**Background**

University labs and small automation shops want to put a human-like hand on a robot arm, so that it can use objects and tools made for people. They order it from a catalogue, bolt it on and program it themselves. The product is a five-finger dexterous robot hand, right-handed. We expect to sell 1,000 a year.

**Goals**

- Each finger closes on its own. The thumb swings through at least 100 degrees, from beside the palm to facing the fingers, and also bends.
- A finger closes fully within 1 s, and the thumb swings across within 1 s.
- Each finger pad presses with 10 N, and the thumb pad with 15 N when it bends.
- With its drive stopped, any finger or the thumb bears 78 N on its pad, pushing it open.
- A grasp stays closed when the supply is cut.
- Pads return to a commanded place within 0.2 mm.
- Touch is sensed at all five tips and across the palm.
- The user can exchange a finger with hand tools.

**Constraints**

- Length from the arm's flange to the longest fingertip: 210 mm at most.
- Width with straight fingers, thumb apart: 95 mm at most. Palm thickness, thumb apart: 60 mm at most.
- Mass: 750 g at most.
- The arm has a 50 mm flange with a hollow spigot, 38 mm outside, 30 mm inside and 8 mm long. Four radial M3 threads lie 90 degrees apart, 5 mm from the flange. Supply and data arrive through the spigot.
- Supply is 24 V, 5 A at peak. The host speaks EtherCAT or RS485.
- Use is indoors and dry. The moving gap at the root of the thumb must be closed against dust and stray fingers.

---

**What a fingertip asks of its knuckle**

1. *The passive load sizes the structure.* I set the longest finger at 32.9 mm from knuckle to middle joint and 44.3 mm from there to the tip. If one drive moves both joints, the pad travels about 99 mm per radian of knuckle (32.9 + 32.8 × 2.0, straight). Pressing with 10 N needs 0.99 N m; bearing 78 N needs 7.7 N m.

2. *Six drives for twelve joints.* Each finger gets one drive and a coupled middle joint. The thumb gets one for swing and one for bend, with two coupled joints. Driving the four middle joints separately adds four 36 g actuators: 630 + 144 = 774 g, over the limit.

3. *Rigid links.* A tendon on an 8 mm radius would carry 7,700 / 8 = 960 N. A 1 mm rope has about 0.5 mm² of wire, so that is 1,900 MPa. A geared motor in the knuckle, with a 12 mm wheel, would put 7,700 / 6 = 1,280 N on its teeth. Pins and flat links carry such forces in a 15 mm wide finger.

4. *Self-locking linear actuators in palm and thumb.* The bought unit gives 105 N working, 150 N stalled and 13 mm/s. Its screw holds the grasp without power. Fingers use 16 mm stroke, the thumb 10 mm. The fingers' cases are 10.8 mm wide and their rear eyes stand about 15 mm apart, which leaves room for ribs and ribbons. Their motors lie toward the back of the hand.

**One crank between speed and grip**

5. *Crank radius 7.95 mm.* I keep about 0.14 s of the second for starting and stopping, which asks for 107 degrees a second. The crank turns 11.2 mm of rod into 92 degrees: 11.2 / 13 = 0.86 s. A 10 mm crank needs 14.1 mm and 1.08 s. A 7 mm crank gives only 8.9 N at the straight finger's pad.

6. *Grip falls just short, even at stall.* Straight, the rod's lever is 6.7 mm: 150 × 6.7 / 99 = 10.1 N before friction. The knuckle's 3 mm pivot alone takes about 150 × 0.1 × 1.5 / 99 = 0.2 N of that. At the working force it is 7.1 N.

7. *A crossed coupling link bends the outer segment.* It runs from the bracket, on the palm side, to lugs behind the middle joint. With the finger closed its lever falls to 3.4 mm, so 78 N puts 78 × 32.8 / 3.4 = 750 N on it. It is 2 mm hard stainless. A light tension spring takes up the play.

8. *The straight finger rests on metal.* Its heel lands on the bracket, which spares the actuator. Just off that stop the rod takes 78 × 99 / 6.7 = 1,150 N. The rear clevis therefore stands with a shoulder on the skeleton's cross bar, and its screws do not carry the thrust.

**A thumb that swings and bends**

9. *Swing.* A 5.7 mm crank turns 9.9 mm of rod into 120 degrees in 0.76 s. Its lever halves to 2.85 mm at both ends. At 105 N the pad gives only about 4 to 8 N sideways (105 × 2.85 / 72 to 105 × 5.7 / 72). Shoulders on the skeleton stop the bracket at both ends.

10. *Bend.* The actuator lies inside the base segment and pushes on a pin low on the bracket. Extended, its lever is 19.3 mm and the pad moves 120 mm per radian: 150 × 19.3 / 120 = 24 N at stall.

11. *Closing the root.* A seven-rib silicone bellows covers the gap. The base segment's arms neck in beneath it, so that the folds can pass the guard and retainer.

**Frame, touch and wiring**

12. *One skeleton carries every load.* Two 2 mm webs on five ribs join the knuckles to the wrist. The covers carry no finger load. Steel brackets hold the fingers' highly loaded pins.

13. *Eight touch sensors.* There is one in each tip and three across the palm. The tips' thin flex tails have slack at each joint; a finger's tail rolls onto a drum at the knuckle. The palm sensors press onto spring contacts as the cover closes.

14. *Power and leads.* Six actuators take at most 6 × 8 V × 2 A = 96 W, or 4 A at 24 V before losses. Each finger actuator's ribbon leaves in a free loop that absorbs its rocking. The arm's cable latches into a receptacle screwed to the wrist ring, so a pull does not reach the main board.

**Making 1,000 hands a year**

- Skeleton, covers and finger and thumb segments: die-cast A380. Repeated curved shells suit dies. Segments part on the mid plane or along a seam, walls have draft, and pivot holes are reamed afterwards.
- Finger brackets, clevises, drive links and rod ends: metal injection moulded. They are small, with slots and eyes, and there are 4,000 brackets a year.
- Crank plates and links: laser-cut 301 spring stainless, eyes reamed.
- Thumb bracket: milled 7075-T6, because its bores run in two directions. Wrist ring: turned and milled 6061-T6.
- Pads, sleeves and bellows: moulded silicone. Inner covers and carriers: injection moulded.
- Pivot barrels: headed bolt steel.
- Bought: actuators, sensors, bronze bushes, dowels, screws, receptacle and contact blocks.

**Assembly and service**

1. Build each finger with its actuator, bracket and clevis, then screw it to the skeleton.
2. Fit the touch board, then the thumb.
3. Fit the main board. Pass the wrist ring over its tongue, plug in the receptacle and screw it down.
4. Close the back cover, then the palm cover.
5. Pull on the bellows and trap its skirt under the retainer.

A finger comes off with five screws. The bellows, covers, wrist ring and main board must come off first, because the board hides the clevis screws. I accept that for a compact palm.

**Check against the brief**

- Volume, 1,000 a year: met by the chosen processes; no die makes over 4,000 castings a year, and one lasts for some 100,000.
- Length: met, 183.3 of 210 mm. Width: met, about 85 of 95 mm over guard and little finger. Palm thickness: met, about 51 of 60 mm.
- Mass: met at the specified 630 g with the present actuators; to be weighed. Ten per cent over is still 693 of 750 g.
- Independent fingers, thumb swing and bend: met, with 120 degrees of swing.
- Closing and swing time: met unloaded by the thumb, 0.76 s of 1 s. A finger's 0.86 s leaves 0.14 s for starting and stopping; whether its actuator needs less has to be worked out.
- Finger force, 10 N: missed. The straight middle finger has 10.1 N at stall before friction, so it falls just short; it misses clearly at the working force. The finger actuators must give 10 × 99 / 6.7 = 148 N working, plus friction and the take-up spring's pull, at the same 13 mm/s; their width, mass and current have to be worked out.
- Thumb force, 15 N: met in bending, about 105 × 19.3 / 120 = 17 N at the working force before friction. Sideways force is much lower.
- Passive 78 N: missed by bent fingers and by the thumb, whose actuators have no rating for it. Straight fingers have their stop, but a bent one can put 1,150 N on an actuator sold with a 150 N stall force. The finger actuators must be bought with a stated static load of at least that, and the thumb's bend actuator with 78 × 120 / 19.3 = 485 N. Whether a screw and its bearing can bear that in a 10.8 mm wide case has to be worked out with their maker, and then tested. The model that follows still lacks these actuators, and the tip sensors and springs asked for below; all of them hold up its release. The rims of the thumb's cast pivot holes may also bed in; their pressure has to be worked out, and steel bushes added if it is too high. The tip sensors are sold for 30 N, and must be bought with a stated overload of 78 N.
- Grasp without power: met by the self-locking screws, up to the holding force that the test proves.
- Repeatability, 0.2 mm: missed by the thumb's swing, and by a finger or bending thumb whose weight cancels its spring; otherwise to be tested. The finger spring is light, and with the hand upright the long finger's weight may cancel it in mid travel. There the pad moves about 97 mm per radian of knuckle, so 0.07 mm of play in the drive link's eye becomes 0.07 × 97 / 7.95 = 0.85 mm. In the thumb's bend, 0.06 mm at the actuator's rear barrel becomes 0.06 × 120 / 19.3 = 0.37 mm. The thumb's swing has no take-up spring, so 0.03 mm of play in one pin becomes 0.03 × 72 / 2.85 = 0.76 mm at the pad. It needs one, and each spring must outpull the weight of its finger or thumb in every pose; both may cost some pad force, and their pull and room have to be worked out. Even then the swing's rod must repeat within 0.2 × 2.85 / 72 = 0.008 mm, which the present actuator has yet to show.
- Touch: met at the five tips and in three areas across the upper palm; the lower palm pad has no sensor. The client has yet to say whether that is enough; if not, the lower pad needs one too.
- Finger exchange: met with hand tools, after the dismantling above.
- Arm interface: met, 38 mm bore and holes for four radial M3 screws.
- Supply and buses: met on paper with the present actuators, 4 A before losses. With 1.7 W for the electronics, 5 A allows an efficiency as low as 97.7 / 120 = 81%, which step-down converters beat; the converter's setting components still need checking on a board.
- Thumb root: met against stray fingers by the bellows; its edge is clamped only in part, so dust is to be tested. The finger joints stay open, which suits dry rooms only.

design.py (build123d, millimetres) builds the pieces and their assembly, and ends with product, the parts list, where each made piece names the folder of its shop programs. Its other words: bodies: what moves as one, the first standing still; joins: how the copies of a body hold; joints: a tree, each at 0 in the pose drawn; flexible: thin and springy; stops: copies that meet at the end of a range; loops: pins that close a linkage; springs: their two ends; cables: drawn only; order: each copy with the way it comes from, and how far; show: about six seconds of the product at work; stands: false if it is held, hung or bolted down; mounted: what a wall, door or bench holds; slings: cloth or cord fast to two bodies; yearly: how many are made in a year; spec: the ratings, loads, sizes and flows of such a product; drives: what moves each axis; tools: tool points with their payload. Part 1 of 4:

FILE: design.py
"""Five-finger linkage hand, right: six linear servo actuators, twelve joints."""

import math
from bisect import bisect
from collections import defaultdict, namedtuple
from functools import cache

from build123d import *


# An outline lists corners (a, b), rounded corners (a, b, radius) and circles that it wraps.
Eye = namedtuple("Eye", "a b r")

DRAFT = 1.0  # degrees, on cast and moulded walls
FINE_DRAFT = 0.6  # degrees, on cheeks and lugs
SHUT_OFF = 3  # degrees, on the edges of openings, where core and cavity shut on each other
PITCH = {1.6: 0.35, 2: 0.4, 3: 0.5}

# ---- Pivots
PIVOT_D, PIN_D = 3, 2
BARREL_D = 2.97  # runs in the 3 mm bushes
PIN_RUN, PIVOT_RUN = 2.03, 3.03  # reamed holes in which a dowel turns
PRESS = 0.02  # by which a dowel's seat is reamed under size, and a bush is made over size
BUSH_D, BUSH_L = 4, 1.5
LEAD_IN = 0.2  # at the mouths of small seats
HEAD_AF, HEAD_D, HEAD_H = 3.8, 4, 0.9  # low heads leave the side walls their length of bore
HEAD_PLAY = 0.3
KNUCKLE_SEAT, MIDDLE_SEAT, THUMB_SEAT = 6.6, 5.5, 8.5  # from the mid plane to where a barrel's head bears
BARREL_SHORT = 0.05  # a screw draws the halves in by this much, then seats on its barrel
SIDE_PLAY = 0.2  # between castings that turn on each other, each side

# ---- Actuator: origin in the rear eye, rod along +Z, motor toward -Y
CASE_W, MOTOR_OFFSET = 10.8, 14  # the side-by-side unit, 10.8 x 24.8
CASE_REAR, GEARBOX_L, MOTOR_L = 3.5, 11, 30
MOTOR_FRONT = (0, -MOTOR_OFFSET, CASE_REAR + MOTOR_L)  # where its ribbon leaves
FINGER_STROKE, THUMB_STROKE = 16, 10
TUBE_L, ROD_PROUD = 29.8, 0.5  # the screw's tube is so much longer than the stroke
EYE_R, EYE_W = 2.9, 4
ROD_D, STUD_L = 4.5, 3.4
NUT_D, NUT_L, NUT_AT = 7, 4, 27
COLLAR_D, COLLAR_L, COLLAR_CONE = 4.6, 3.9, 2.6
DRIVE_LINK = (12.2, 2.2, 1.9, PIN_RUN + 0.04)  # length, thickness of the blade, radius and bore of the eye, which has room to move in hardening
ROD_END = (8.15, 4.7, 2.2, PIN_RUN)

# ---- Fingers: origin on the knuckle, X along it, Y toward the palm side, Z along the finger
Finger = namedtuple("Finger", "x z fan length curl")
LONG, MEDIUM, SHORT = 44.3, 41, 33.5  # outer segments
FINGERS = {
    "index": Finger(-27.2, 105.8, -3.3, MEDIUM, 14),
    "middle": Finger(-8.7, 106.1, 0, LONG, 28),
    "ring": Finger(9.9, 105.8, 3.3, MEDIUM, 43),
    "little": Finger(28.3, 104.4, 6, SHORT, 63),
}
KNUCKLE_Y, KNUCKLE_RANGE = 1, 92
MIDDLE_JOINT = (1.5, 32.9)
# The crank is the longest with which 13 mm/s still gives 107 degrees a second. The coupling's ratio falls off as the crank's lever does,
# so that the longest finger's pad gives 10 N or more at stall from straight to closed
CRANK_PIN, KEY_PIN = (-6.3, -4.85), (-4.6, 6.3)
ANCHOR_PIN = (7.6, -2.9)
LUG_PIN = (-4.4, -6)  # from the middle joint
REAR_PIN = (-1, -67.3)  # toward the palm, so that the motor leans clear of the back cover; the rod stands 0.4 out when the finger is straight
SPRING_EYE = (-4.15, 21.5)  # on the coupling link, finger straight
SPRING_D, SPRING_WIRE, HOOK_HOLE = 3.7, 0.3, 0.8
SPRING_COILS = {"finger": 30, "thumb": 12}  # close wound
FINGER_SPRING_TENSION = 0.25  # N, wound in: it keeps the straight finger's spring taut
LINK_T, LINK_EYE = 2, 2.2
CRANK_T, CRANK_GAP = 1, 2.5  # a drum on the knuckle's barrel sets the gap, and the sensor's tail bends round it

# Finger bracket: two cheeks on a foot that tapers under the actuator's nose
BRACKET_HALF, CHEEK_GAP, LINK_GAP, BRACKET_SEAT, BRACKET_PARTING = 4.05, 2.45, 1.2, 5.5, 0.5
CHEEK_R, STOP_GAP, STOP_Z = 3.4, 0.02, -6.2  # the far end of the straight finger's heel stops on the backs of the cheeks, from that z down
BRACKET_TOE = [(2.2, -17.4), (2.95, -33)]
BRACKET = [Eye(0, 0, CHEEK_R), (-CHEEK_R, -9.4, 0.8), (-0.8, -12, 2), (-0.8, -17.2, 0.6), *BRACKET_TOE, (BRACKET_SEAT, -32.9), (BRACKET_SEAT, -12.4), (4.3, -11.4, 0.8), (4.3, -7.4, 1), Eye(*ANCHOR_PIN, LINK_EYE)]
BRACKET_PLAN = [(BRACKET_HALF, 8), (BRACKET_HALF, -12.2, 0.5), (6.2, -12.4, 0.8), (6.2, -19.5, 3), (4.8, -24, 6), (BRACKET_HALF, -34)]  # (x, z)
BRACKET_SCREWS, BRACKET_DOWEL = [(-4, -15), (4, -15), (0, -30.3)], (0, -26)  # (x, z)
HUB_ROOM = (4.8, -3.3)  # y and z to which the cheeks stay open for the crank plates' hubs
LEAD_WAY = -14.6  # the sensor's tail leaves by a tumbled notch in the bracket and the web, so far below the knuckle, and lies still there

# Clevis for the actuator's rear eye: its shoulder stands on the skeleton's cross bar and takes the rod's thrust
CLEVIS_HALF, CLEVIS_SEAT, CLEVIS_FOOT_T, CLEVIS_SHOULDER = 4.6, -1.5, 2.5, -72.2
CLEVIS_SCREWS = [(-2.2, -75), (2.2, -75)]  # (x, z)
CLEVIS = [Eye(*REAR_PIN, 3), (CLEVIS_SEAT - CLEVIS_FOOT_T, -71), (CLEVIS_SEAT - CLEVIS_FOOT_T, -77.5, 0.6), (CLEVIS_SEAT, -77.6), (CLEVIS_SEAT, CLEVIS_SHOULDER), (1.9, CLEVIS_SHOULDER + 0.06, 0.4)]

# First segment. Rows: back (y, z), palm side (y, z), half width, fullness of the back and of the palm side
FIRST_ROWS = [(-9.2, -2, 11, -2, 7.5, 0.82, 0.76), (-9.6, 6, 10.8, 6, 7.5, 0.82, 0.76), (-10, 15, 8.7, 15, 7.45, 0.82, 0.76), (-10.3, 26, 5.6, 26, 7.2, 0.82, 0.78), (-10.3, 29, 5.2, 29, 7.1, 0.82, 0.8)]
HEEL_ROWS = [(-6.6, -9.6, 8.2, -9.6, 5.2, 0.7, 0.76), (-8.5, -8.4, 9.5, -8.4, 6.3, 0.74, 0.76), (-9.4, -6.8, 10.3, -6.8, 7, 0.79, 0.76), (-9.6, -5, 10.8, -5, 7.35, 0.82, 0.76),
             (-9.5, -2, 11, -2, 7.5, 0.82, 0.76), (-9.5, 4, 10.9, 4, 7.5, 0.82, 0.76), (-9.7, 8.5, 10.4, 8.5, 7.5, 0.82, 0.76)]
HEAD_ROWS = [(-10.3, 26.8, 5.5, 26.8, 7.2, 0.82, 0.78), (-10.1, 28.4, 5.3, 28.4, 7.05, 0.77, 0.8), (-9.6, 30.4, 5.1, 30.4, 6.9, 0.68, 0.84), (-9.2, 33, 5.1, 33, 6.85, 0.68, 0.86), (-9, 36.6, 5, 36.6, 6.5, 0.68, 0.86)]
SLEEVE_SUNK, SLEEVE_PROUD, STRETCH = 0.45, 0.3, 0.15  # sleeves and the bellows' cuff are moulded so much tight
SLEEVE_BEVEL = 1  # over this length a finger sleeve's ends fall to the segment's face
SLEEVE_FROM, SLEEVE_TO = ((-12, -0.6), (13, 7.8)), ((-12, 27.2), (9, 27.2))
FIRST_HEEL = [(-12, -4.2), (-7.4, -8.4, 5), (-4.4, -9.3, 3), (8, -9.3, 6), (13, -2)]
FIRST_HEAD = [Eye(*MIDDLE_JOINT, 3.4), (-3.6, 30.3, 4), (-8.8, 30.3, 1.5), (-12, 27.6)]
FIRST_ROOM = [(-8.25, -13), (15, -13), (15, 5.4), (9.5, 5.4), (8.4, 7.6, 3), (3, 27.5, 3), (3, 28.8), (9, 28.8), (9, 39), (-8.55, 39), (-8.55, 25, 9), (-7.4, -1.6, 3), (-8.55, -3.8, 2), (-8.45, -6, 2), (-8.25, -7.4)]
FIRST_POCKET = [(-5.6, 11, 1.5), (5.2, 11, 1.5), (1.6, 24, 1.5), (-6, 24, 1.5)]  # thins the side wall
LEDGE, LEDGE_X = [(-1.5, 13.4, 0.4), (-0.3, 13, 0.5), (0.4, 15.4, 3), (7, 20.4), (4.2, 23.4), (3.6, 19.8, 4), (-1.2, 16.2, 3)], 1.5  # the sensor's tail is stuck to it, beside the link
ROOM_DEEP, POCKET_DEEP, EAR_GAP, CRANK_SLOT = BRACKET_HALF + SIDE_PLAY, 5.3, 3.25, 2.6
KEY_BOSS_X, KEY_BOSS_R = CRANK_GAP / 2 + CRANK_T + 0.1, 3

# Outer segment: origin on the middle joint. Rows from the tip: distance, y of the nail side, of the seam and of the pad, half width
TIP_ROWS = [(27, -12.2, -6.5, -1.2, 6.85), (24, -12.15, -6.5, -1.2, 6.85), (21, -11.7, -6.2, -0.1, 6.85), (17, -10.1, -5.1, 1.4, 6.85), (10, -6.9, -3.1, 2.9, 6.7),
            (5, -4.7, -1.7, 2.9, 6.35), (2.5, -3.6, -1, 2.5, 5.7), (1, -2.6, -0.6, 1.8, 4.6), (0.3, -1.7, -0.4, 1, 3.3), (0, -1.1, -0.3, 0.4, 2.1)]
ROOT_ROWS = [(-2.2, -11.4, -4.2, 2.3, 4.9), (0.2, -12.2, -4.2, 2.1, 6.6), (3.5, -12.2, -4.2, 1.9, 6.85)]
SEAM_KNEE, SEAM_TIP = -6.7, -0.3  # y where the pad begins, and at the tip
OUTER_ROOT = [(-14, 1.6), (-10, -1.7, 2), (-7.4, -1.7, 2), (-4.2, 2.6, 3)]
PAD_L, NAIL_SCREWS = 23, (4.6, 12.4)  # from the tip
COVER_FROM, COVER_SCREW_X = 3.9, 3.6
COVER_SCREW_Z = {LONG: 16, MEDIUM: 12.7, SHORT: 7.6}
COVER_BOSS_D, COVER_BOSS_H = 3.7, 0.5  # on the short segment's steep seam, a square face for the drill and for the cover
LUG_X, LUG_T, LUG_R, LUG_EYE, LUG_ROOT = 1.4, 1.7, 3.4, 2.6, 4.7
SENSOR = (7, 17, 0.5)  # tactile element in each tip, round at its nose
PAD_LIP, PAD_LIP_IN = 0.6, 1.1  # the pad's rim turns in under its carrier: how thick, and how far
DOT_D, DOT_H, DOT_SLOPE = 1.1, 0.3, 35

# ---- Thumb: origin on the swing axis at the wrist face, Y outward, X toward the fingers' side
SWING_AXIS, SWING_POSE, SWING_RANGE = (-26.7, 17.2), 120, (60, 180)  # degrees from +X
SWING_CRANK, SWING_PHASE, SWING_Z = 5.7, 4, 37.5  # the crank takes the whole stroke, and lags by so many degrees that its lever is the same at both ends
SWING_REAR = (30.2, 10.7)
SWING_STOP = (6.7, 7.4)  # at each end of the swing the bracket's leg lands on a shoulder of the lower arm, which reaches so far along it: open, opposed
BEND_RANGE = 27
THUMB_BASE, THUMB_ANCHOR, THUMB_PUSH, THUMB_REAR = (10, 41), (8.3, 46.7), (12.1, 18.7), (54.6, 49.6)
THUMB_MIDDLE, THUMB_LINK_PIN, THUMB_NOSE_PIN, THUMB_TIP = (50.5, 69), (56, 64.7), (48.5, 73.8), (65.5, 83)
THUMB_LUG_PIN, THUMB_SPRING_EYE = (70.3, 75.7), (67, 72.2)
THUMB_FULL, BELLOWS_FULL = 0.9, 0.86
THUMB_ROWS = [(37, 21.5, 19, 55.5, 10), (50, 32.5, 28, 61.5, 10.3), (59.8, 44, 37, 68, 10.3), (66.5, 54, 43, 72.5, 10.1),
              (72, 63, 48, 76.8, 9.8), (76, 70.5, 55, 82.3, 9.1), (78, 77, 63, 88.3, 8.3), (79, 82, 69, 92, 7.8)]
THUMB_RIM = [(74, 61.9), (65, 61.9, 4), (57.5, 56, 5.5), (48.5, 61.5, 8), (45.3, 68.5, 6), (44.5, 77)]
THUMB_SHELL = [(54.5, 25), (78, 55), *THUMB_RIM, (26, 69), (31, 56)]
# The arms neck in, so that the bellows' folds pass between them and the guard or the retainer at both ends of the swing
ARM_EYE_R, NECK_IN, NECK_OUT, ARM_OUT, NECK_Y = 3.2, 5.7, 8.2, 9.15, (19.8, 26.6)
THUMB_ARM = [Eye(*THUMB_BASE, ARM_EYE_R), (20, 34.5, 10), (41.5, 34, 2), (50, 41, 2), (36, 58.5, 2), (18, 47.8, 10)]  # laps over the side link, where the pull from the pivot to the nose runs
THUMB_NECK = [*THUMB_ARM[:3], (30, 49.6), (15, 44.3, 10)]  # below the side link the arm is thickened inward
THUMB_NOSE = [Eye(*THUMB_MIDDLE, 3.4), Eye(*THUMB_NOSE_PIN, 2.2), (40.5, 68.5), (42.5, 64.5), (45.4, 63.5, 2)]
THUMB_ROOM = [(0, 8), (17, 15.1), (57, 44.1, 2), (68.7, 63, 2), (72, 70), (58, 84), (42, 80), (42.5, 69), (26, 57.3), (20, 66), (0, 60)]
THUMB_INSIDE, NOSE_FROM, NOSE_TO = 7.05, 4, 6.8
SIDE_LINK_X, SIDE_LINK_T = 5.6, 1.2
MIDDLE_LOBE = [(51, 85), (51.6, 76.5, 2), Eye(*THUMB_MIDDLE, 3.8), Eye(*THUMB_LINK_PIN, 6.2), (64.7, 62.5, 4), (78, 62.6)]
MIDDLE_BROW = [(82, 75.1), (73, 75.8, 5), Eye(*THUMB_TIP, 4.2), (60, 89)]
THUMB_SLEEVE_FROM = [(53, 85), (54.6, 72, 5), (61, 66.3, 6), (69, 66, 8), (79, 64)]
THUMB_SLEEVE_TO = [(81, 72.8), (70.5, 73.5, 6), (62, 79.7, 8), (58, 89)]
MIDDLE_ROOM = [(44, 56), (66.1, 56), (73.9, 70.5, 3), (76, 80), (70, 92), (60.9, 92), (61.7, 84.4), (55.5, 79.4), (51.5, 77.5), (42, 77.5)]
MIDDLE_FORK = [(42, 54), (60.2, 54), (62.3, 68, 3), (55.6, 77, 3), (40, 77)]
MIDDLE_DEEP = 4.5

# Thumb tip: origin on its pivot, Y toward the pad, Z along the nail. Rows: z, y of the nail side, of the seam and of the pad, half width
THUMB_TIP_LEAN, THUMB_TIP_L, THUMB_PAD_FROM = 12.8, 28.5, 7.4
THUMB_TIP_ROWS = [(-5, -13.4, -4.5, 1, 7.9), (5, -13.4, -4.5, 0.8, 7.8), (13, -13.3, -8.3, -0.6, 7.6), (18, -13.3, -9.2, -2, 7.4), (23, -13.2, -10.1, -4.4, 7),
                  (26, -13, -10.6, -6.6, 6.3), (27.5, -12.6, -10.9, -8.3, 5.3), (28.2, -12.2, -11, -9.5, 4.1), (THUMB_TIP_L, -11.8, -11, -10.3, 2.9)]
THUMB_PAD_IN = 0.5  # the pad lies so far within the nail's rim and the collar at its heel
THUMB_TIP_ROOT = [(-15, -3), (-10, -3), (-5, 1.4, 3), (-4.2, 5, 2)]
THUMB_TIP_SEAM = [(-4.5, THUMB_PAD_FROM), (-8.3, 12.5), (-11.4, THUMB_TIP_L + 2)]
THUMB_NAIL_SCREWS, THUMB_CROSS_PIN = (11.6, 20.6), (-6.9, 4)
THUMB_BOSS_D = 3.6  # gives the first screw a square seat where the seam is steep

# Thumb bracket and its flanged bushes
HUB_HALF, ARM_Z, ARM_T, ARM_R = 5.5, (21, 44.5), 4, 5
PIVOT_HALF, PIVOT_RECESS = 4.5, 8  # each face is recessed, so wide, for the boss of an arm
SWING_BUSH_D, SWING_BUSH_L, FLANGE_D, FLANGE_T, END_PLAY = 5, 4, 8, 1, 0.05
ARM_STOCK, ARM_FACED_FROM, ARM_FACED = 0.45, 12.2, 11.5  # milled off the arms' inner faces, from that y outward and so far to each side
HUB_Z = (ARM_Z[0] + ARM_T + FLANGE_T + END_PLAY, ARM_Z[1] - FLANGE_T - END_PLAY)
ROD_END_SLOT = COLLAR_D + 0.3

# Bellows. Rows as for the thumb: its root, then the crest of each rib
SEAT_Y = -5.4  # the plane of the palm on which it stands
RIBS = [(SEAT_Y, 16.5, SEAT_Y, 52.4, 15), (5, 10.8, 0.7, 53, 15), (11.8, 10.7, 4.8, 53.8, 15), (19, 12, 9, 55, 15.1), (26.2, 14.3, 13.7, 56.6, 15.1),
        (33.5, 17.6, 18, 58.8, 14.9), (40.2, 21.6, 22.2, 61.4, 14.5), (47.2, 26.8, 26.5, 64.3, 13.8)]
FOLD = (3.2, 1.8, 2.9)  # depth of a fold: below, above, at the sides
FOLD_WALL, CUFF_T, SKIRT_T = 1.3, 0.9, 0.8
TONGUE_X, TONGUE_Y, TONGUE_Z, TONGUE_T, TONGUE_SLOT = -36.8, -3, (27.5, 41.5), 1.4, 1.1  # on the palm: a tongue of its root is pressed into the back cover
CUFF, CUFF_BEVEL = [(74, 54.5), (56.5, 52.2, 9), (45, 59.5, 10), (35.8, 77)], 0.6

# ---- Palm
SEAM_Y, PALM_FROM, PALM_TO = 0.5, 13.9, 100.3
PALM_TOP = [(46, PALM_TO - 4.6), (14, PALM_TO, 150), (-16, PALM_TO, 150), (-46, PALM_TO - 2.6)]  # (x, z): the covers' top edge falls away to both sides
BACK_WALL, PALM_WALL = 1.6, 2.3
# Rows: z, half width, half width of the facet, y of its edge, y of its middle
BACK_ROWS = [(12.5, 28, 21.3, -18.9, -25.9), (16, 29.7, 22.5, -20, -25.7), (20, 32.8, 23.9, -21.7, -25.6), (24, 35, 25.1, -23, -25.7), (30, 36.5, 26.4, -23.9, -26),
             (40, 37.8, 27.8, -24.4, -26.2), (58, 39.1, 29.9, -24.6, -26.2), (75, 39.55, 31.2, -24.2, -25.9), (88, 39.4, 32, -23.3, -24.9), (102, 38.9, 32.7, -21.7, -22.7)]
ROOF, ROOF_FULL = [(10, 72, -400), (PALM_TO + 1, 36.1, -2)], 0.77  # z, half width, y of the back
ROOF_TILT, FLUTE_DEEP, FLUTE_R, FLUTE_TO = 0.8, 0.6, 50, -22  # the band leans toward the little finger, and has a shallow flute behind each finger
# Rows: z, half width, half width of the front, y of its edge, y of its middle
PALM_ROWS = [(12.5, 28, 18, 19.3, 26.2), (16, 29.7, 19.5, 19.9, 24), (20, 32.8, 22, 20.3, 20.6), (24, 35, 24.5, 20.3, 20.3), (30, 36.5, 27, 20.3, 20.3), (42, 38, 29, 20.2, 20.2),
             (50, 38.6, 30, 17.9, 17.9), (58, 39.1, 31, 15, 15), (75, 39.55, 31.5, 14.2, 14.2), (88, 39.4, 31.5, 13.6, 13.6), (91, 39.3, 31, 13.2, 13.2), (96, 38.1, 30, 11, 11), (102, 36.6, 29, 5, 5)]
FINGER_WAY, FINGER_WAY_BACK, FINGER_WAY_LOW = 8.2, -11.7, -12.8  # half width at the seam, and how far it is cut behind and below the knuckle
GUARD = [(-30, 17.2), (-36.8, 17.2), (-40.6, 25, 25), (-43.4, 42, 80), (-43.7, 52.2), (-34, 52.2)]  # the flange beside the bellows
GUARD_Y, GUARD_EDGE, GUARD_BLEND = (-5, 6), 1, 1.5
THENAR = [(-46, 14.9), (-17, 14.9, 14), (0, 23, 16), (0, 48, 16), (-12.5, 55.6, 12), (-46, 55.6)]  # the raised field round the thumb
THENAR_Y, RETAINER_T, RETAINER_SCREW = 21.6, 1.6, (-5.5, 37)
THUMB_WAY = [(-50, 18.1), (-10.4, 18.1, 9.5), (-10.4, 50.5, 7.5), (-50, 50.5)]
SWING_ROOM, SWING_ROOM_CEILING = [(-14, 31.5, 1), (-5, 31.5, 1), (-5, 20.6, 1), (8, 20.6, 1), (8, 43.3, 1), (-14, 43.3, 1)], [(-15, 19.3), (9, 17.75)]  # for the swing actuator as it rocks
SWING_MOTOR_ROOM = [(20, 16), (27.5, 16), (27.5, 41.2), (20, 41.2)]
UPPER_PAD = [(-30.5, 58.4, 3), (30.5, 58.4, 3), (30.5, 86.7, 3), (-30.5, 86.7, 3)]
LOWER_PAD = [(0.6, 20.6, 5), (24, 20.6, 5), (29, 36, 30), (30.3, 56.6, 3), (-9.5, 56.6, 2), (0.6, 48.5, 14)]
UPPER_PAD_FACE = [(15.2, 56), (13.85, 89)]
LOWER_PAD_FACE = [(20.6, 18), (20.6, 44.5, 22), (15.3, 58)]
PAD_T, PALM_DOT_D, PALM_DOT_PITCH = 1.2, 1.2, (3.3, 2.4)
PALM_SENSOR, PALM_SENSOR_X, PALM_SENSOR_Z = (18, 22, 0.5), (-19.5, 0, 19.5), 72.5
TAIL, TAIL_Y, TAIL_Z, TAIL_FOLD = (6, 4, 0.3), 12.1, 64.3, (13.8, 60.2)  # each sensor's tail, with its four gold pads, is stuck to a flat inside the cover
SIDE_SCREW_Z, SIDE_SCREW_Y, POST_X, POST_W = (60.2, 80), {-1: 4.6, 1: 9}, 34.6, 3.4
BACK_SCREWS, BACK_DOWEL = [(-33.6, 70), (33.6, 70), (29.8, 28.5)], (-30.2, 27.5)  # a dowel where the thumb bars the driver
LAMP_Z, LAMP_D, LAMP_DISC_D, LAMP_DISC_T, LAMP_FACE, LAMP_SEAT = 37.3, 8.6, 8, 0.8, -26.15, -23.8

# Skeleton: five ribs between the actuators carry a lower web for the thumb and an upper web for the fingers
WEB_Y, UPPER_WEB_Y, WEB_T, WEB_STEP = 3.5, KNUCKLE_Y + BRACKET_SEAT, 2, 43.6
WEB_DRAFT = 2  # degrees, on the webs' edges, windows and notches
WEB = [(-18.5, 14.5), (18.5, 14.5), (18.5, 16.2), (23, 16.2, 2), (30.8, 23, 6), (33.8, 32, 6), (33.8, WEB_STEP - 0.3), (27.3, WEB_STEP - 0.3), (27.3, 40.1, 0.5), (25.5, 39.8, 0.5), (25.5, 19.2, 1.5),
       (11.6, 19.2, 1), (11.6, 21.3, 0.5), (-14, 21.3, 1.5), (-14, 41.4, 0.5), (-31.6, 41.4, 0.5), (-31.6, 31, 1), (-32.7, 29, 2), (-32.7, 26, 2), (-31.3, 24, 1), (-31.3, 20.8, 1), (-23, 16.2, 2), (-18.5, 16.2)]
UPPER_WEB = [(33.8, WEB_STEP + 0.2), (33.8, 47, 0.5), (31.4, 47.4, 0.8), (31.8, 53, 0.8), (34.3, 54, 1), (34.3, 67.4), (31, 67.4, 2.5), (31, 72.6, 2.5), (34.3, 72.6), (34.5, 84, 3), (35.2, 91.1, 1.5), (19, 92.8), (17, 93.4),
             (-34.6, 92.9, 1.8), (-34.5, 84, 3), (-34.3, 72.6), (-31, 72.6, 2.5), (-31, 67.4, 2.5), (-34.3, 67.4), (-34.3, 56), (-32.4, 55), (-31.9, WEB_STEP + 0.2)]
WEB_WINDOWS = [[(x0, 51, 2), (x1, 51, 2), (x1 + lean, 68, 2), (x0 + lean, 68, 2)] for x0, x1, lean in ((-13, -4.4, 0), (2.4, 11.2, 0.8), (18.4, 26.4, 1.4))]
SEAT_NOTCH, SEAT_NOTCH_Y = [(-40, 49.4), (-27.4, 49.4, 1.5), (-27.4, 57.4, 1.5), (-40, 57.4)], 5.3  # under the thumb's seat on the palm cover
INNER_RIBS = [((-15.4, 16), (-17.5, 90.5)), ((-2, 16), (0.2, 90.5)), ((11.8, 16), (18.1, 90.5))]
OUTER_RIBS = [((-30.2, 32.6), (-33.85, 91)), ((28.5, 32.6), (34.2, 89.6))]
INNER_RIB_T, OUTER_RIB_T, RIB_FRONT, RIB_BACK, OUTER_RIB_Y = 2.6, 2, 5, [(-7.8, 39.5), (-9.5, 42), (-9.5, 50), (-3, 93)], -2
BACK_POST_Y = [OUTER_RIB_Y, OUTER_RIB_Y, WEB_Y]  # where the back cover's posts land
KNUCKLE_BAND, BAND_T, BAND_SEAT = [(-33, 85, 1), (32.5, 83.5, 1), (33, 91, 1), (19, 92.6), (17, 93.2), (-33, 92.7, 1)], 0.7, 1.7  # round the brackets' front screws
CROSS_BAR = [(-30.4, 33.3), (-30.4, 31.4), (-27.7, 30, 0.5), (-27.7, 27.3, 0.5), (11.8, 27.3), (14, 26.6), (27.3, 26.6, 0.5), (27.3, 30.4, 0.5), (28.8, 31.2), (28.8, 33.2)]  # its top edge is the clevises' seats
CLEVIS_BAND, CLEVIS_BAND_T = [(27.9, 33, 0.5), (33.5, 33, 0.5), (33.5, 42.8, 0.5), (27.9, 42.8, 0.5)], 1.5
BRIDGE_X, BRIDGE_Z, BRIDGE_W, BRIDGE_BACK, BRIDGE_FRONT = 30.6, (42.4, 44), 5, 3, 8  # a short, wide rib takes the swing actuator's thrust from its clevis into the upper web
FOOT_R, FOOT_T, FOOT_BACK, FOOT_BOSS_TO = 19, 3, -7.9, 21.2
MAIN_BOARD_Y, MAIN_BOARD_T = -10.5, 1
TONGUE_HALF, TONGUE_FROM = 7.5, 9.3  # a tongue of the board reaches through the wrist ring's floor, with a socket on each face, both within the well
MAIN_BOARD = [(-TONGUE_HALF, TONGUE_FROM, 0.5), (TONGUE_HALF, TONGUE_FROM, 0.5), (TONGUE_HALF, 16.2, 1), (22.5, 16.2, 1), (26.6, 20.5, 1), (26.6, 38, 1), (17.2, 38, 1), (15.9, 39.3, 1), (-26.6, 39.3, 1), (-26.6, 26.5, 1),
              (-24.6, 24.8, 1), (-24.6, 18.4, 1), (-22.5, 16.2, 1), (-TONGUE_HALF, 16.2, 1)]
MAIN_BOARD_SCREWS = [(-16, 19.2), (19.5, 19.2), (-16, 36.4), (13.4, 36.4)]
CONVERTER_AT, CONVERTER_W, CONVERTER_H = (-1.6, 21.6), 5, 0.8
HEAT_PAD_T = 0.8  # a 1 mm pad as squeezed between the converter and a rib of the back cover
HEAT_RIB_Y = MAIN_BOARD_Y - MAIN_BOARD_T - CONVERTER_H - HEAT_PAD_T
TOUCH_BOARD_Y, TOUCH_BOARD_T, TOUCH_BOARD, TOUCH_BOARD_Z = 9, 0.8, (58, 14.8), 64.6
TOUCH_BOARD_SCREWS = [(-16.9, 69.6), (16.3, 69.6), (-0.7, 59.6)]
CONTACT_BLOCK, CONTACT_PITCH = (6, 3), 1.27
CONTACT_H = TAIL_Y - TAIL[2] - TOUCH_BOARD_Y - TOUCH_BOARD_T  # the spring contacts, as pressed by the palm sensors' tails

# Sockets on the boards' outer faces, whose keyed plugs are pressed in from above: x, z, and the way that the lead leaves (x, z)
Socket = namedtuple("Socket", "x z mouth")
MAIN_SOCKETS = {**{name: Socket(x, 30.6, (0, 1)) for name, x in (("index", -22.2), ("bend", -14.2), ("middle", -6.2), ("ring", 5.3), ("link", 13.6), ("little", 22.2))}, "swing": Socket(-21.4, 22.1, (-1, 0))}
TOUCH_SOCKETS = {**{name: Socket(x, 68.9, (0, 1)) for name, x in zip(FINGERS, (-23.8, -9.4, 9.4, 23.8))}, "thumb": Socket(-10, 60.4, (0, -1)), "link": Socket(10, 60.4, (0, -1))}
RIBBON, SUPPLY_RIBBON, PLUG_REACH = 0.9, 1.1, 2.6
FLEX, FLEX_W, FLEX_SOCKET = 0.1, 1.5, (4, 3.8, 1)  # a tip sensor's tail: polyimide, with one layer of 12 um rolled copper in its middle
RIBBON_GAPS = {"index": -16.7, "middle": -15.3, "ring": 13, "little": 14.4}  # x at which the fingers' ribbons run down between the motors

# ---- Wrist
WRIST_D, WRIST_H, SPIGOT_D, SPIGOT_DEPTH = 50, 13.8, 38, 9
RELIEF_D, WRIST_LUG_W, WELL_D, WELL_DEPTH = 44, 6, 29, 10
WRIST_HOLE_D, WRIST_HOLE_Z, WRIST_CBORE = 3.5, 5, (6, 2.5)
WRIST_SCREWS, WRIST_SCREW_SEAT, WRIST_DOWEL = [(-7.3, 3), (7.3, 3)], 12, (0, 10)
WRIST_SCREW_HOLE = (3.4, 6)
PLUG_SLOT, PLUG_Y = (17, 8), -11.6  # for the board's tongue and its two sockets, Pico-Lock 1.5, 2 high
# The arm's cable latches into a receptacle that is screwed to the well's floor, so that no pull reaches the board
RECEPTACLE, RECEPTACLE_Y, RECEPTACLE_EAR_T, RECEPTACLE_MOUTH = (14.6, 5.4, 9.4), -3, 2, (13, 4, 3.6)
RECEPTACLE_SCREWS = [(x, RECEPTACLE_Y) for x in (-9.7, 9.7)]


# ---------------------------------------------------------------- sketches
def outline(corners, inset=0.0):
    """The face within corners and eyes, moved in by inset."""
    if sum(p[0] * q[1] - p[1] * q[0] for p, q in zip(corners, corners[1:] + corners[:1])) < 0:
        corners = corners[::-1]
    sides, edges, ends = [], [], []
    for p, q in zip(corners, corners[1:] + corners[:1]):
        r0, r1 = (c.r if isinstance(c, Eye) else 0 for c in (p, q))
        a, b = Vector(*p[:2]), Vector(*q[:2])
        way = (b - a).normalized().rotate(Axis.Z, -math.degrees(math.asin((r1 - r0) / (b - a).length)))
        out = Vector(way.Y, -way.X)
        sides.append((a + out * (r0 - inset), way, b + out * (r1 - inset)))
    for c, (_, before, a), (b, after, _) in zip(corners, sides[-1:] + sides, sides):
        if not isinstance(c, Eye):
            turn = math.atan2(before.cross(after).Z, before.dot(after))
            tip = a + before * (-inset * math.tan(turn / 2))
            run = (c[2] - math.copysign(1, turn) * inset) * abs(math.tan(turn / 2)) if len(c) > 2 else 0
            a, b = tip - before * run, tip + after * run
        ends.append((a, b))
        edges.append([Edge.make_tangent_arc(a, before, b)] if (b - a).length > 1e-6 else [])
    lines = [Edge.make_line(p[1], q[0]) for p, q in zip(ends, ends[1:] + ends[:1])]
    return Face(Wire([e for arc, line in zip(edges, lines) for e in (*arc, line)]))


PLANES = {"x": (Plane.YZ, Vector(1, 0, 0)), "y": (Plane.XZ, Vector(0, 1, 0)), "z": (Plane.XY, Vector(0, 0, 1))}


def sketch(axis, at, corners, inset=0.0):
    """An outline across that axis: (y, z) across x, (x, z) across y, (x, y) across z."""
    plane, way = PLANES[axis]
    return Pos(way * at) * (plane * outline(corners, inset))


def drafted(axis, start, end, corners, draft=DRAFT):
    """The two sketches of a prism that narrows from start to end."""
    return [sketch(axis, start, corners), sketch(axis, end, corners, abs(end - start) * math.tan(math.radians(draft)))]


def rectangle(a0, a1, b0, b1, r=None):
    return [(a, b, r) if r else (a, b) for a, b in ((a0, b0), (a1, b0), (a1, b1), (a0, b1))]


def hexagon(a, b, flats):
    return [(a + flats / math.sqrt(3) * math.sin(k * math.pi / 3), b + flats / math.sqrt(3) * math.cos(k * math.pi / 3)) for k in range(6)]


def post(at, way, d, length, draft=DRAFT):
    """A round boss or core pin that narrows along way."""
    plane, less = Plane(Vector(at), z_dir=way), length * math.tan(math.radians(draft))
    return Solid.make_cone(d / 2, d / 2 - less, length, plane) if draft else Solid.make_cylinder(d / 2, length, plane)


def even(rows, count):
    """Rows at even steps, on curves through the given ones that never overshoot them."""
    steps = [math.dist(a, b) for a, b in zip(rows, rows[1:])]
    rates = [[(v - u) / h for u, v in zip(a, b)] for a, b, h in zip(rows, rows[1:], steps)]
    slopes = [rates[0], *([2 * p * q / (p + q) if p * q > 0 else 0 for p, q in zip(a, b)] for a, b in zip(rates, rates[1:])), rates[-1]]
    starts, out = [sum(steps[:k]) for k in range(len(steps))], []
    for i in range(count):
        s = i * sum(steps) / (count - 1)
        k = bisect(starts, s) - 1
        t, h = (s - starts[k]) / steps[k], steps[k]
        out.append([(1 + 2 * t) * (1 - t) ** 2 * a + t * (1 - t) ** 2 * h * p + t * t * (3 - 2 * t) * b + t * t * (t - 1) * h * q
                    for a, b, p, q in zip(rows[k], rows[k + 1], slopes[k], slopes[k + 1])])
    return out


def arch(a, b, rise, full, full_b=None, lean=0.03):
    """Two curves from a over the crest to b; full is 0.55 for an ellipse and 1 for nearly square; lean gives the feet their draft."""
    top, half, slant, full_b = (a + b) / 2 + rise, (b - a) / 2, (b - a).normalized() * rise.length * lean, full_b or full
    return [Edge.make_bezier(a, a + (rise + slant) * full, top - half * full, top), Edge.make_bezier(top, top + half * full_b, b + (rise - slant) * full_b, b)]


def limb_section(row, grow=0.0, whole=False):
    """A section of a finger or thumb: its +X half, begun just beyond the mid plane, or the whole ring."""
    y0, z0, y1, z1, half, *full = row
    past = 0 if whole else 0.2
    a, b = Vector(-past, y0, z0), Vector(-past, y1, z1)
    a, b = a - (b - a).normalized() * grow, b + (b - a).normalized() * grow
    rise = Vector(half + grow + past, 0, 0)
    return Wire(arch(a, b, rise, *full) + (arch(b, a, -rise, *full[::-1]) if whole else [Edge.make_line(b, a)]))


@cache
def limb(name, grow=0.0, whole=False):
    rows = {"finger": FIRST_ROWS, "heel": HEEL_ROWS, "head": HEAD_ROWS, "thumb": [(*r, THUMB_FULL) for r in THUMB_ROWS]}[name]
    return Solid.make_loft([limb_section(r, grow, whole) for r in even(rows, 14 if name == "heel" else 10)])


def tip_skin(rows, side, wall=0.0):
    """The nail side (-1) or the pad side (1) of a last segment, begun just beyond the seam."""
    wires = []
    for z, nail, seam, pad, half in even(rows, 36):
        base, top = seam - side * (1.2 + wall), (pad if side > 0 else nail) - side * wall
        a, b = Vector(-half + wall, base, z), Vector(half - wall, base, z)
        wires.append(Wire(arch(a, b, Vector(0, top - base, 0), 0.8 if side > 0 else 0.88) + [Edge.make_line(b, a)]))
    return Solid.make_loft(wires)


def cover_skin(rows, side, wall=0.0):
    """The back (-1) or the front (1) of the palm: a crowned face between two flanks, begun just beyond the seam."""
    wires, fine = [], even(rows, 34)
    for (z, half, face, edge, middle), low, high in zip(fine, fine[:1] + fine, fine[1:] + fine[-1:]):
        thick = [wall * math.hypot(1, (high[i] - low[i]) / (high[0] - low[0])) for i in (1, 3, 4)]
        half, face, edge, middle = half - thick[0], face - thick[0] / 2, edge - side * thick[1], middle - side * thick[2]
        base = SEAM_Y - side * (0.5 + wall)
        deep, wide = edge - base, half - face
        handles = [(half - 0.025 * abs(deep), base + 0.45 * deep), (face + 0.7 * wide, edge - 0.15 * deep)] if side < 0 else [(half - 0.04 * deep, base + 0.8 * deep), (face + 0.75 * wide, edge)]
        flank = [(half, base), *handles, (face, edge)]
        crown = [(face, edge), (face / 3, edge + (middle - edge) * 4 / 3), (-face / 3, edge + (middle - edge) * 4 / 3), (-face, edge)]
        curves = [Edge.make_bezier(*[(x, y, z) for x, y in c]) for c in (flank, crown, [(-x, y) for x, y in flank[::-1]])]
        wires.append(Wire(curves + [Edge.make_line((-half, base, z), (half, base, z))]))
    return Solid.make_loft(wires)


def dot(at, out, d, sunk=0.2):
    return post(at - out * sunk, out, d + 2 * sunk * math.tan(math.radians(DOT_SLOPE)), sunk + DOT_H, DOT_SLOPE)


def dots(skin, spots):
    """Grip dots on the +Y face of a skin, at (x, z)."""
    crests = [max(skin.find_intersection_points(Axis((x, 0, z), (0, 1, 0))), key=lambda hit: hit[0].Y) for x, z in spots]
    return [dot(at, normal * math.copysign(1, normal.Y), DOT_D) for at, normal in crests]


def staggered(x_pitch, z_pitch, z0, rows, half):
    """Spots in rows, every other one shifted by half a pitch; half(z) is how far out they go."""
    return [(i * x_pitch / 2, z0 + k * z_pitch) for k in range(rows) for i in range(-20, 21) if (i + k) % 2 == 0 and abs(i * x_pitch / 2) <= half(z0 + k * z_pitch)]


# ---------------------------------------------------------------- machined holes
def drilled(at, along, d, depth, **more):
    return {"at": [round(v, 3) for v in at], "along": [round(v, 5) for v in along], "d": round(d, 2), "depth": round(depth, 2), **more}


def reamed(at, along, d, depth, lead=0.0):
    return drilled(at, along, round(d - 0.1, 1), depth, ream=round(d, 2), **({"countersink": round(d + 2 * lead, 2)} if lead else {}))


def seat_for(at, along, d, depth, lead=0.0):
    return reamed(at, along, d - PRESS, depth, lead)


def from_both_sides(half, at, d, lead=LEAD_IN):
    """A hole along X that is reamed in line, with a lead-in at each mouth."""
    return [reamed((half, *at), (-1, 0, 0), d, 2 * half + 0.8, lead), drilled((-half, *at), (1, 0, 0), round(d - 0.1, 1), 2 * lead, countersink=round(d + 2 * lead, 2))]


def tapped(at, along, size, thread):
    return drilled(at, along, size - PITCH[size], thread + 1.6 * PITCH[size], tap=size, tap_depth=thread)


def bores(holes):
    """What the drills, reamers, taps and countersinks take away."""
    cuts = []
    for h in holes:
        r, depth = h.get("ream", h["d"]) / 2, h["depth"]
        wide = h.get("tap", 2 * r) / 2
        mouth = max(h.get("countersink", 0) / 2, wide)
        half = [(0, -0.4), (mouth, -0.4), *([(mouth, 0), (wide, mouth - wide)] if mouth > wide else []),
                *([(wide, h["tap_depth"]), (r, h["tap_depth"])] if "tap" in h else []), (r, depth), (0, depth + (0 if h.get("angle") == 180 else 0.6 * r))]
        cuts.append(Plane(h["at"], z_dir=h["along"]) * Solid.revolve(sketch("y", 0, half), 360, Axis.Z))
    return cuts

def head_seats(side, seat, places, round_head=False):
    """Recesses for barrel heads (-X half) or for their screws (+X half), as they lie on the +X half."""
    if side > 0 or round_head:
        return [post((seat, *p), (1, 0, 0), HEAD_D + HEAD_PLAY, 4, -DRAFT) for p in places]
    return [Solid.make_loft([f.outer_wire() for f in drafted("x", seat, seat + 4, hexagon(*p, HEAD_AF + HEAD_PLAY / 2), -DRAFT)], True) for p in places]


def handed(shape, side):
    return shape if side > 0 else shape.mirror(Plane.YZ)


def finished(form, holes=(), side=1):
    """A moulded piece: its outer form less its room, then its machined holes."""
    outer, room = form
    with BuildPart() as piece:
        add(outer)
        if room:
            add(room, mode=Mode.SUBTRACT)
        if holes:
            add(bores(holes), mode=Mode.SUBTRACT)
        if side < 0:
            mirror(about=Plane.YZ, mode=Mode.REPLACE)
    return piece.part


# ---------------------------------------------------------------- linkages, in the plane (y, z)
def plus(p, q):
    return (p[0] + q[0], p[1] + q[1])


def minus(p, q):
    return (p[0] - q[0], p[1] - q[1])


def heading(p, q):
    """Degrees from +Z toward +Y of the line from p to q."""
    return math.degrees(math.atan2(q[0] - p[0], q[1] - p[1]))


def turned(p, angle, about=(0, 0)):
    """p turned from +Z toward +Y."""
    (y, z), c, s = minus(p, about), math.cos(math.radians(angle)), math.sin(math.radians(angle))
    return plus(about, (y * c + z * s, z * c - y * s))


def follows(anchor, pivot, pin, moved_pivot, moved_anchor=None):
    """Degrees by which a segment turns when its pivot moves, held by a link from anchor to pin."""
    link, arm, anchor = math.dist(anchor, pin), math.dist(pivot, pin), (anchor, moved_anchor or anchor)

    def arm_heading(a, p):
        span = math.dist(a, p)
        return heading(p, a) % 360, math.degrees(math.acos((span ** 2 + arm ** 2 - link ** 2) / (2 * span * arm)))

    hand = math.copysign(1, math.sin(math.radians(heading(pivot, pin) - heading(pivot, anchor[0]))))
    (h0, a0), (h1, a1) = arm_heading(anchor[0], pivot), arm_heading(anchor[1], moved_pivot)
    return h1 - h0 + hand * (a1 - a0)


def lying(p, angle=0.0, x=0.0):
    """A place at p whose Z is turned by angle toward +Y."""
    return Pos(x, *p) * Rot(-angle, 0, 0)


def rod_face(stroke):
    return CASE_REAR + TUBE_L + stroke + ROD_PROUD


def rod_seat(stroke):
    """A rod end stands half a turn off the rod's face, so that it can be set both ways."""
    return rod_face(stroke) + PITCH[3] / 2


def finger_base(f):
    return Pos(f.x, KNUCKLE_Y, f.z) * Rot(0, f.fan, 0)


FingerPose = namedtuple("FingerPose", "outer link tilt stroke spring")


def finger_pose(curl):
    """Turns of the outer segment, link and actuator against the palm, the rod's travel and the spring's ends."""
    pin, joint, crank = plus(MIDDLE_JOINT, LUG_PIN), turned(MIDDLE_JOINT, curl), turned(CRANK_PIN, curl)
    outer = follows(ANCHOR_PIN, MIDDLE_JOINT, pin, joint)
    link = heading(ANCHOR_PIN, plus(joint, turned(LUG_PIN, outer))) - heading(ANCHOR_PIN, pin)
    return FingerPose(outer, link, heading(REAR_PIN, crank), math.dist(REAR_PIN, crank) - rod_seat(FINGER_STROKE) - DRIVE_LINK[0], (turned(KEY_PIN, curl), turned(SPRING_EYE, link, ANCHOR_PIN)))


ThumbPose = namedtuple("ThumbPose", "middle tip side_link tip_link tilt stroke")


def thumb_pose(bend):
    """Turns of the segments, links and actuator toward the palm, each against what carries it, and the rod's travel."""
    pivot, push = turned(THUMB_MIDDLE, -bend, THUMB_BASE), turned(THUMB_PUSH, bend, THUMB_BASE)
    middle = -follows(THUMB_ANCHOR, THUMB_MIDDLE, THUMB_LINK_PIN, pivot) - bend
    tip = -follows(THUMB_NOSE_PIN, THUMB_TIP, THUMB_LUG_PIN, turned(THUMB_TIP, -middle, THUMB_MIDDLE)) - middle
    link_pin = turned(turned(THUMB_LINK_PIN, -middle, THUMB_MIDDLE), -bend, THUMB_BASE)
    lug_pin = turned(turned(THUMB_LUG_PIN, -tip, THUMB_TIP), -middle, THUMB_MIDDLE)
    return ThumbPose(middle, tip, -heading(THUMB_ANCHOR, link_pin), -heading(THUMB_NOSE_PIN, lug_pin), -heading(THUMB_REAR, push), math.dist(THUMB_REAR, push) - rod_seat(THUMB_STROKE) - ROD_END[0])


THUMB = Pos(*SWING_AXIS, 0) * Rot(0, 0, SWING_POSE - 90)
THUMB_TIP_PLACE = lying(THUMB_TIP, THUMB_TIP_LEAN) * Rot(0, 0, 180)
SWING_PIN = turned((0, -SWING_CRANK), SWING_POSE + SWING_PHASE - 90)  # (x, y) on the thumb bracket


def swing_pin(swing):
    """(x, y) of that pin in the palm."""
    return plus(SWING_AXIS, turned((0, -SWING_CRANK), SWING_POSE + SWING_PHASE - swing))


def spot(place, *point):
    return [round(v, 3) for v in (place * Pos(*point)).position]


def way(place, *direction):
    return [round(v, 5) for v in (place * Pos(*direction)).position - place.position]


# ---------------------------------------------------------------- finger
def ridged_slab(half, y0, y1, crest, draft=FINE_DRAFT):
    """Corners (x, y) of a slab that is widest at y = crest."""
    lean = math.tan(math.radians(draft))
    side = [(half - (crest - y0) * lean, y0), (half, crest), (half - (y1 - crest) * lean, y1)]
    return side + [(-x, y) for x, y in side[::-1]]


BRACKET_HOLES = [*from_both_sides(BRACKET_HALF, (0, 0), BUSH_D), *from_both_sides(BRACKET_HALF, ANCHOR_PIN, PIN_RUN),
                 reamed((BRACKET_DOWEL[0], BRACKET_SEAT, BRACKET_DOWEL[1]), (0, -1, 0), PIN_RUN, 4, 0.3), *[tapped((x, BRACKET_SEAT, z), (0, -1, 0), 2, 7.2) for x, z in BRACKET_SCREWS]]


@cache
def finger_bracket_form():
    """Carries the knuckle between two cheeks, which close in round the coupling link"""
    plan = BRACKET_PLAN + [(-x, *rest) for x, *rest in BRACKET_PLAN[::-1]]
    with BuildPart() as bracket:
        extrude(sketch("x", 0, BRACKET), 8, both=True)
        with BuildPart(mode=Mode.INTERSECT):
            for end in (-5, 11):
                loft(drafted("y", BRACKET_PARTING, end, plan, FINE_DRAFT), ruled=True)
        for end, z in ((-5, -11.8), (11, ANCHOR_PIN[1] + LINK_EYE + 0.1)):
            loft(drafted("y", BRACKET_PARTING, end, rectangle(-CHEEK_GAP, CHEEK_GAP, z, 6, 0.5), -FINE_DRAFT), ruled=True, mode=Mode.SUBTRACT)
            loft(drafted("y", BRACKET_PARTING, end, rectangle(-LINK_GAP, LINK_GAP, LEAD_WAY, 2, 0.8), -FINE_DRAFT), ruled=True, mode=Mode.SUBTRACT)
    side, end = (HUB_ROOM[0] * math.tan(math.radians(lean)) for lean in (FINE_DRAFT, SHUT_OFF))
    with BuildPart() as room:
        loft([sketch("y", y, [(-half, low, 0.5), (half, low, 0.5), (half, high), (-half, high)])
              for y, half, low, high in ((0, CHEEK_GAP, HUB_ROOM[1] - end, end), (HUB_ROOM[0], CHEEK_GAP - side, HUB_ROOM[1], 0))], ruled=True)
    return bracket.part, room.part


def make_finger_bracket():
    return finished(finger_bracket_form(), BRACKET_HOLES)


CLEVIS_HOLES = [seat_for((CLEVIS_HALF, *REAR_PIN), (-1, 0, 0), PIVOT_D, 2 * CLEVIS_HALF + 1, 0.3), *[drilled((x, CLEVIS_SEAT - CLEVIS_FOOT_T, z), (0, 1, 0), 2.2, 3.5) for x, z in CLEVIS_SCREWS]]


@cache
def clevis_form():
    """A fork with a shoulder and a foot"""
    with BuildPart() as clevis:
        extrude(sketch("x", 0, CLEVIS), CLEVIS_HALF + 1, both=True)
        extrude(sketch("z", -60, ridged_slab(CLEVIS_HALF, -6, 4, CLEVIS_SEAT, DRAFT)), 20, (0, 0, -1), mode=Mode.INTERSECT)
        for end in (-6, 4):
            loft(drafted("y", CLEVIS_SEAT, end, rectangle(-EYE_W / 2 - 0.05, EYE_W / 2 + 0.05, REAR_PIN[1] - EYE_R - 0.5, -60, 0.5), -DRAFT), ruled=True, mode=Mode.SUBTRACT)
    return clevis.part, None


def make_clevis():
    return finished(clevis_form(), CLEVIS_HOLES)


FIRST_HOLES = [reamed((ROOM_DEEP, 0, 0), (1, 0, 0), PIVOT_D, 3.5, 0.1), reamed((EAR_GAP, *MIDDLE_JOINT), (1, 0, 0), PIVOT_D, 3.5, 0.3),
               reamed((KEY_BOSS_X, *KEY_PIN), (1, 0, 0), PIVOT_RUN, 2.8, LEAD_IN)]


@cache
def first_half_form(side):
    """Half of a first segment, lying on +X: heel, sleeve recess and head with its ear."""
    # Parted on its mid plane, so that the die can core it
    with BuildPart() as outer:
        add(limb("heel"))
        loft(drafted("x", 0, 9, FIRST_HEEL + list(SLEEVE_FROM[::-1])), ruled=True, mode=Mode.INTERSECT)
        with BuildPart():
            add(limb("head"))
            loft(drafted("x", 0, 9, list(SLEEVE_TO) + [(9, 29.2), (4.7, 29.2)] + FIRST_HEAD), ruled=True, mode=Mode.INTERSECT)
        with BuildPart():
            add(limb("finger", -SLEEVE_SUNK))
            extrude(sketch("x", 0, rectangle(-14, 14, -1, 27.8)), 9, (1, 0, 0), mode=Mode.INTERSECT)
        add(head_seats(side, KNUCKLE_SEAT, [(0, 0)]) + head_seats(side, MIDDLE_SEAT, [MIDDLE_JOINT], True), mode=Mode.SUBTRACT)
    with BuildPart() as room:
        loft(drafted("x", -1, ROOM_DEEP, FIRST_ROOM, SHUT_OFF), ruled=True)
        loft(drafted("x", ROOM_DEEP - 0.5, POCKET_DEEP, FIRST_POCKET, 20), ruled=True)
        loft(drafted("x", LEDGE_X, POCKET_DEEP + 1, LEDGE, -DRAFT), ruled=True, mode=Mode.SUBTRACT)
        extrude(sketch("x", EAR_GAP, rectangle(-12, 12, 25.5, 42)), 3, (1, 0, 0), mode=Mode.SUBTRACT)
        extrude(sketch("x", CRANK_SLOT, [(-12, -11), (-CHEEK_R - STOP_GAP, -11), (-CHEEK_R - STOP_GAP, STOP_Z), (-CHEEK_R - 1.6, -1.5, 1), (-12, -1.5)]), 3, (1, 0, 0), mode=Mode.SUBTRACT)
        extrude(sketch("x", KEY_BOSS_X, [Eye(*KEY_PIN, KEY_BOSS_R), (-10, KEY_PIN[1] + 4), (-10, KEY_PIN[1] - 4)]), 3, (1, 0, 0), mode=Mode.SUBTRACT)
    return outer.part, room.part


def make_first_half_screw_side():
    return finished(first_half_form(1), FIRST_HOLES)


def make_first_half_head_side():
    return finished(first_half_form(-1), FIRST_HOLES, -1)


def skin_rim(part):
    """The edges in which a lofted skin ends."""
    skin = {edge for face in part.faces().filter_by(GeomType.BSPLINE) for edge in face.edges()}
    return [edge for face in part.faces() if face.geom_type != GeomType.BSPLINE for edge in face.edges() if edge in skin]


@cache
def finger_sleeve_form():
    skin = limb("finger", SLEEVE_PROUD, True)
    with BuildPart() as outer:
        add(skin)
        extrude(sketch("x", 0, list(SLEEVE_FROM + SLEEVE_TO[::-1]), 0.05 + SLEEVE_BEVEL), 14, both=True, mode=Mode.INTERSECT)
        for end in outer.faces().filter_by(GeomType.PLANE):
            loft([end, *section(limb("finger", 0, True), Plane(end).offset(SLEEVE_BEVEL), mode=Mode.PRIVATE).faces()], ruled=True)
        add(dots(skin, staggered(3.3, 1.5, 10, 11, lambda z: 5)))
    return outer.part, limb("finger", -SLEEVE_SUNK - STRETCH, True)


def make_finger_sleeve():
    return finished(finger_sleeve_form())


def link_holes(holes, thickness):
    """Reamed eyes with a lead-in at each mouth, and the drilled hole for a spring's hook."""
    return [h for at, d in holes for h in (from_both_sides(thickness / 2, at, d, thickness / 10) if d > 1.5 else [drilled((thickness / 2, *at), (-1, 0, 0), d, thickness + 1)])]


def flat_link(corners, holes, thickness):
    with BuildPart() as link:
        extrude(sketch("x", 0, corners), thickness / 2, both=True)
        add(bores(link_holes(holes, thickness)), mode=Mode.SUBTRACT)
    return link.part


CRANK_PLATE = ([Eye(0.2, 0.3, 2.7), Eye(*KEY_PIN, 2.7), (-6.8, -0.6, 6), Eye(*CRANK_PIN, DRIVE_LINK[2]), (-2.2, -2.6, 4)], [(CRANK_PIN, PIN_D - PRESS), (KEY_PIN, PIVOT_D - PRESS), ((0, 0), PIVOT_D)], CRANK_T)
COUPLING_LINK = ([Eye(*ANCHOR_PIN, LINK_EYE), (0.65, 21.2, 8), Eye(*plus(MIDDLE_JOINT, LUG_PIN), LINK_EYE), Eye(*SPRING_EYE, 1.2), (-2.2, 19.9, 0.6)],
                 [(ANCHOR_PIN, PIN_D - PRESS), (plus(MIDDLE_JOINT, LUG_PIN), PIN_D - PRESS), (SPRING_EYE, HOOK_HOLE)], LINK_T)  # straight from pin to pin


def make_crank_plate():
    return flat_link(*CRANK_PLATE)


def make_coupling_link():
    return flat_link(*COUPLING_LINK)


def rod_end_holes(length, thickness, eye, bore):
    return [tapped((0, 0, 0), (0, 0, 1), 3, STUD_L + 0.4), *from_both_sides(thickness / 2, (0, length), bore)]


@cache
def rod_end_form(length, thickness, eye, bore):
    """A tapped collar for the actuator's M3 stud, which tapers into a blade with an eye."""
    r = COLLAR_D / 2
    with BuildPart() as end:
        revolve(sketch("y", 0, [(0, 0), (r - 0.3, 0), (r, 0.3), (r, COLLAR_L), (0.95, COLLAR_L + COLLAR_CONE), (0, COLLAR_L + COLLAR_CONE)]), Axis.Z)
        extrude(sketch("x", 0, [(-1.5, COLLAR_L - 0.6), (1.5, COLLAR_L - 0.6), Eye(0, length, eye)]), thickness / 2, both=True)
    return end.part, None


def make_drive_link():
    return finished(rod_end_form(*DRIVE_LINK), rod_end_holes(*DRIVE_LINK))


def make_rod_end():
    return finished(rod_end_form(*ROD_END), rod_end_holes(*ROD_END))


def outer_rows(length):
    return ROOT_ROWS + [(length - t, *rest) for t, *rest in TIP_ROWS if length - t > ROOT_ROWS[-1][0] + 4]


def outer_seam(length):
    """Where nail side and pad side meet, from the root to beyond the tip."""
    return [(OUTER_ROOT[-1][0], LUG_ROOT + 1), (SEAM_KNEE, length - PAD_L), (SEAM_TIP + 2 * (SEAM_TIP - SEAM_KNEE) / PAD_L, length + 2)]


def seam_at(seam, z):
    (y0, z0, *_), (y1, z1, *_) = next((p, q) for p, q in zip(seam, seam[1:]) if z <= q[1])
    return y0 + (y1 - y0) * (z - z0) / (z1 - z0)


def lug_outline(pin, root):
    """A lug from the shell's root round the link pin and the pivot."""
    return [root, Eye(*pin, LUG_EYE), Eye(0, 0, LUG_R), (-3.6, LUG_ROOT), (root[0], LUG_ROOT)]


def lugs(corners):
    lean = 16 * math.tan(math.radians(FINE_DRAFT))
    with BuildPart() as pair:
        extrude(sketch("z", 0, [(LUG_X, -11), (LUG_X + LUG_T, -11), (LUG_X + LUG_T - lean, 5), (LUG_X + lean, 5)]), 10, both=True)
        extrude(sketch("x", 0, corners), 5, (1, 0, 0), mode=Mode.INTERSECT)
        mirror(about=Plane.YZ)
    return pair.part


def lug_holes(pin):
    return [h for at, d in (((0, 0), BUSH_D), (pin, PIN_RUN)) for h in from_both_sides(LUG_X + LUG_T, at, d)]


OUTER_LUG = lug_outline(LUG_PIN, (-8.8, -1.4))
NAIL_SEATS = [(NAIL_SCREWS[0], -3.2, 4), (NAIL_SCREWS[1], -4.9, 4)]  # from the tip, y of the head, length of the screw
SMALL_HEAD_D, SMALL_CLEAR_D = 3.3, 1.8  # for M1.6
NAIL_CLEAR_D, NAIL_PILOT_D = 1.6, 1.15  # for 1.4 mm screws for plastics
COVER_SEAT = 1.8  # above the seam


def nail_recesses(seats):
    """Cored counterbores for the screws that pass the nail side, at (z, y of the head)."""
    return [post((0, y, z), (0, -1, 0), SMALL_HEAD_D - 0.1, 6, -DRAFT) for z, y in seats]


def nail_holes(seats):
    return [drilled((0, y, z), (0, 1, 0), NAIL_CLEAR_D, 3.2) for z, y in seats]


def cover_screws(length):
    z = COVER_SCREW_Z[length]
    return [(side * COVER_SCREW_X, seam_at(outer_seam(length), z), z) for side in (-1, 1)]


def cover_bosses(play=0.0):
    return [post((x, y + COVER_BOSS_H, z), (0, -1, 0), COVER_BOSS_D + 2 * play, 2, -DRAFT) for x, y, z in cover_screws(SHORT)]


def outer_holes(length):
    boss = COVER_BOSS_H if length == SHORT else 0
    return lug_holes(LUG_PIN) + [tapped((x, y + boss, z), (0, -1, 0), 1.6, 2.9 + boss) for x, y, z in cover_screws(length)] + nail_holes([(length - t, y) for t, y, _ in NAIL_SEATS])
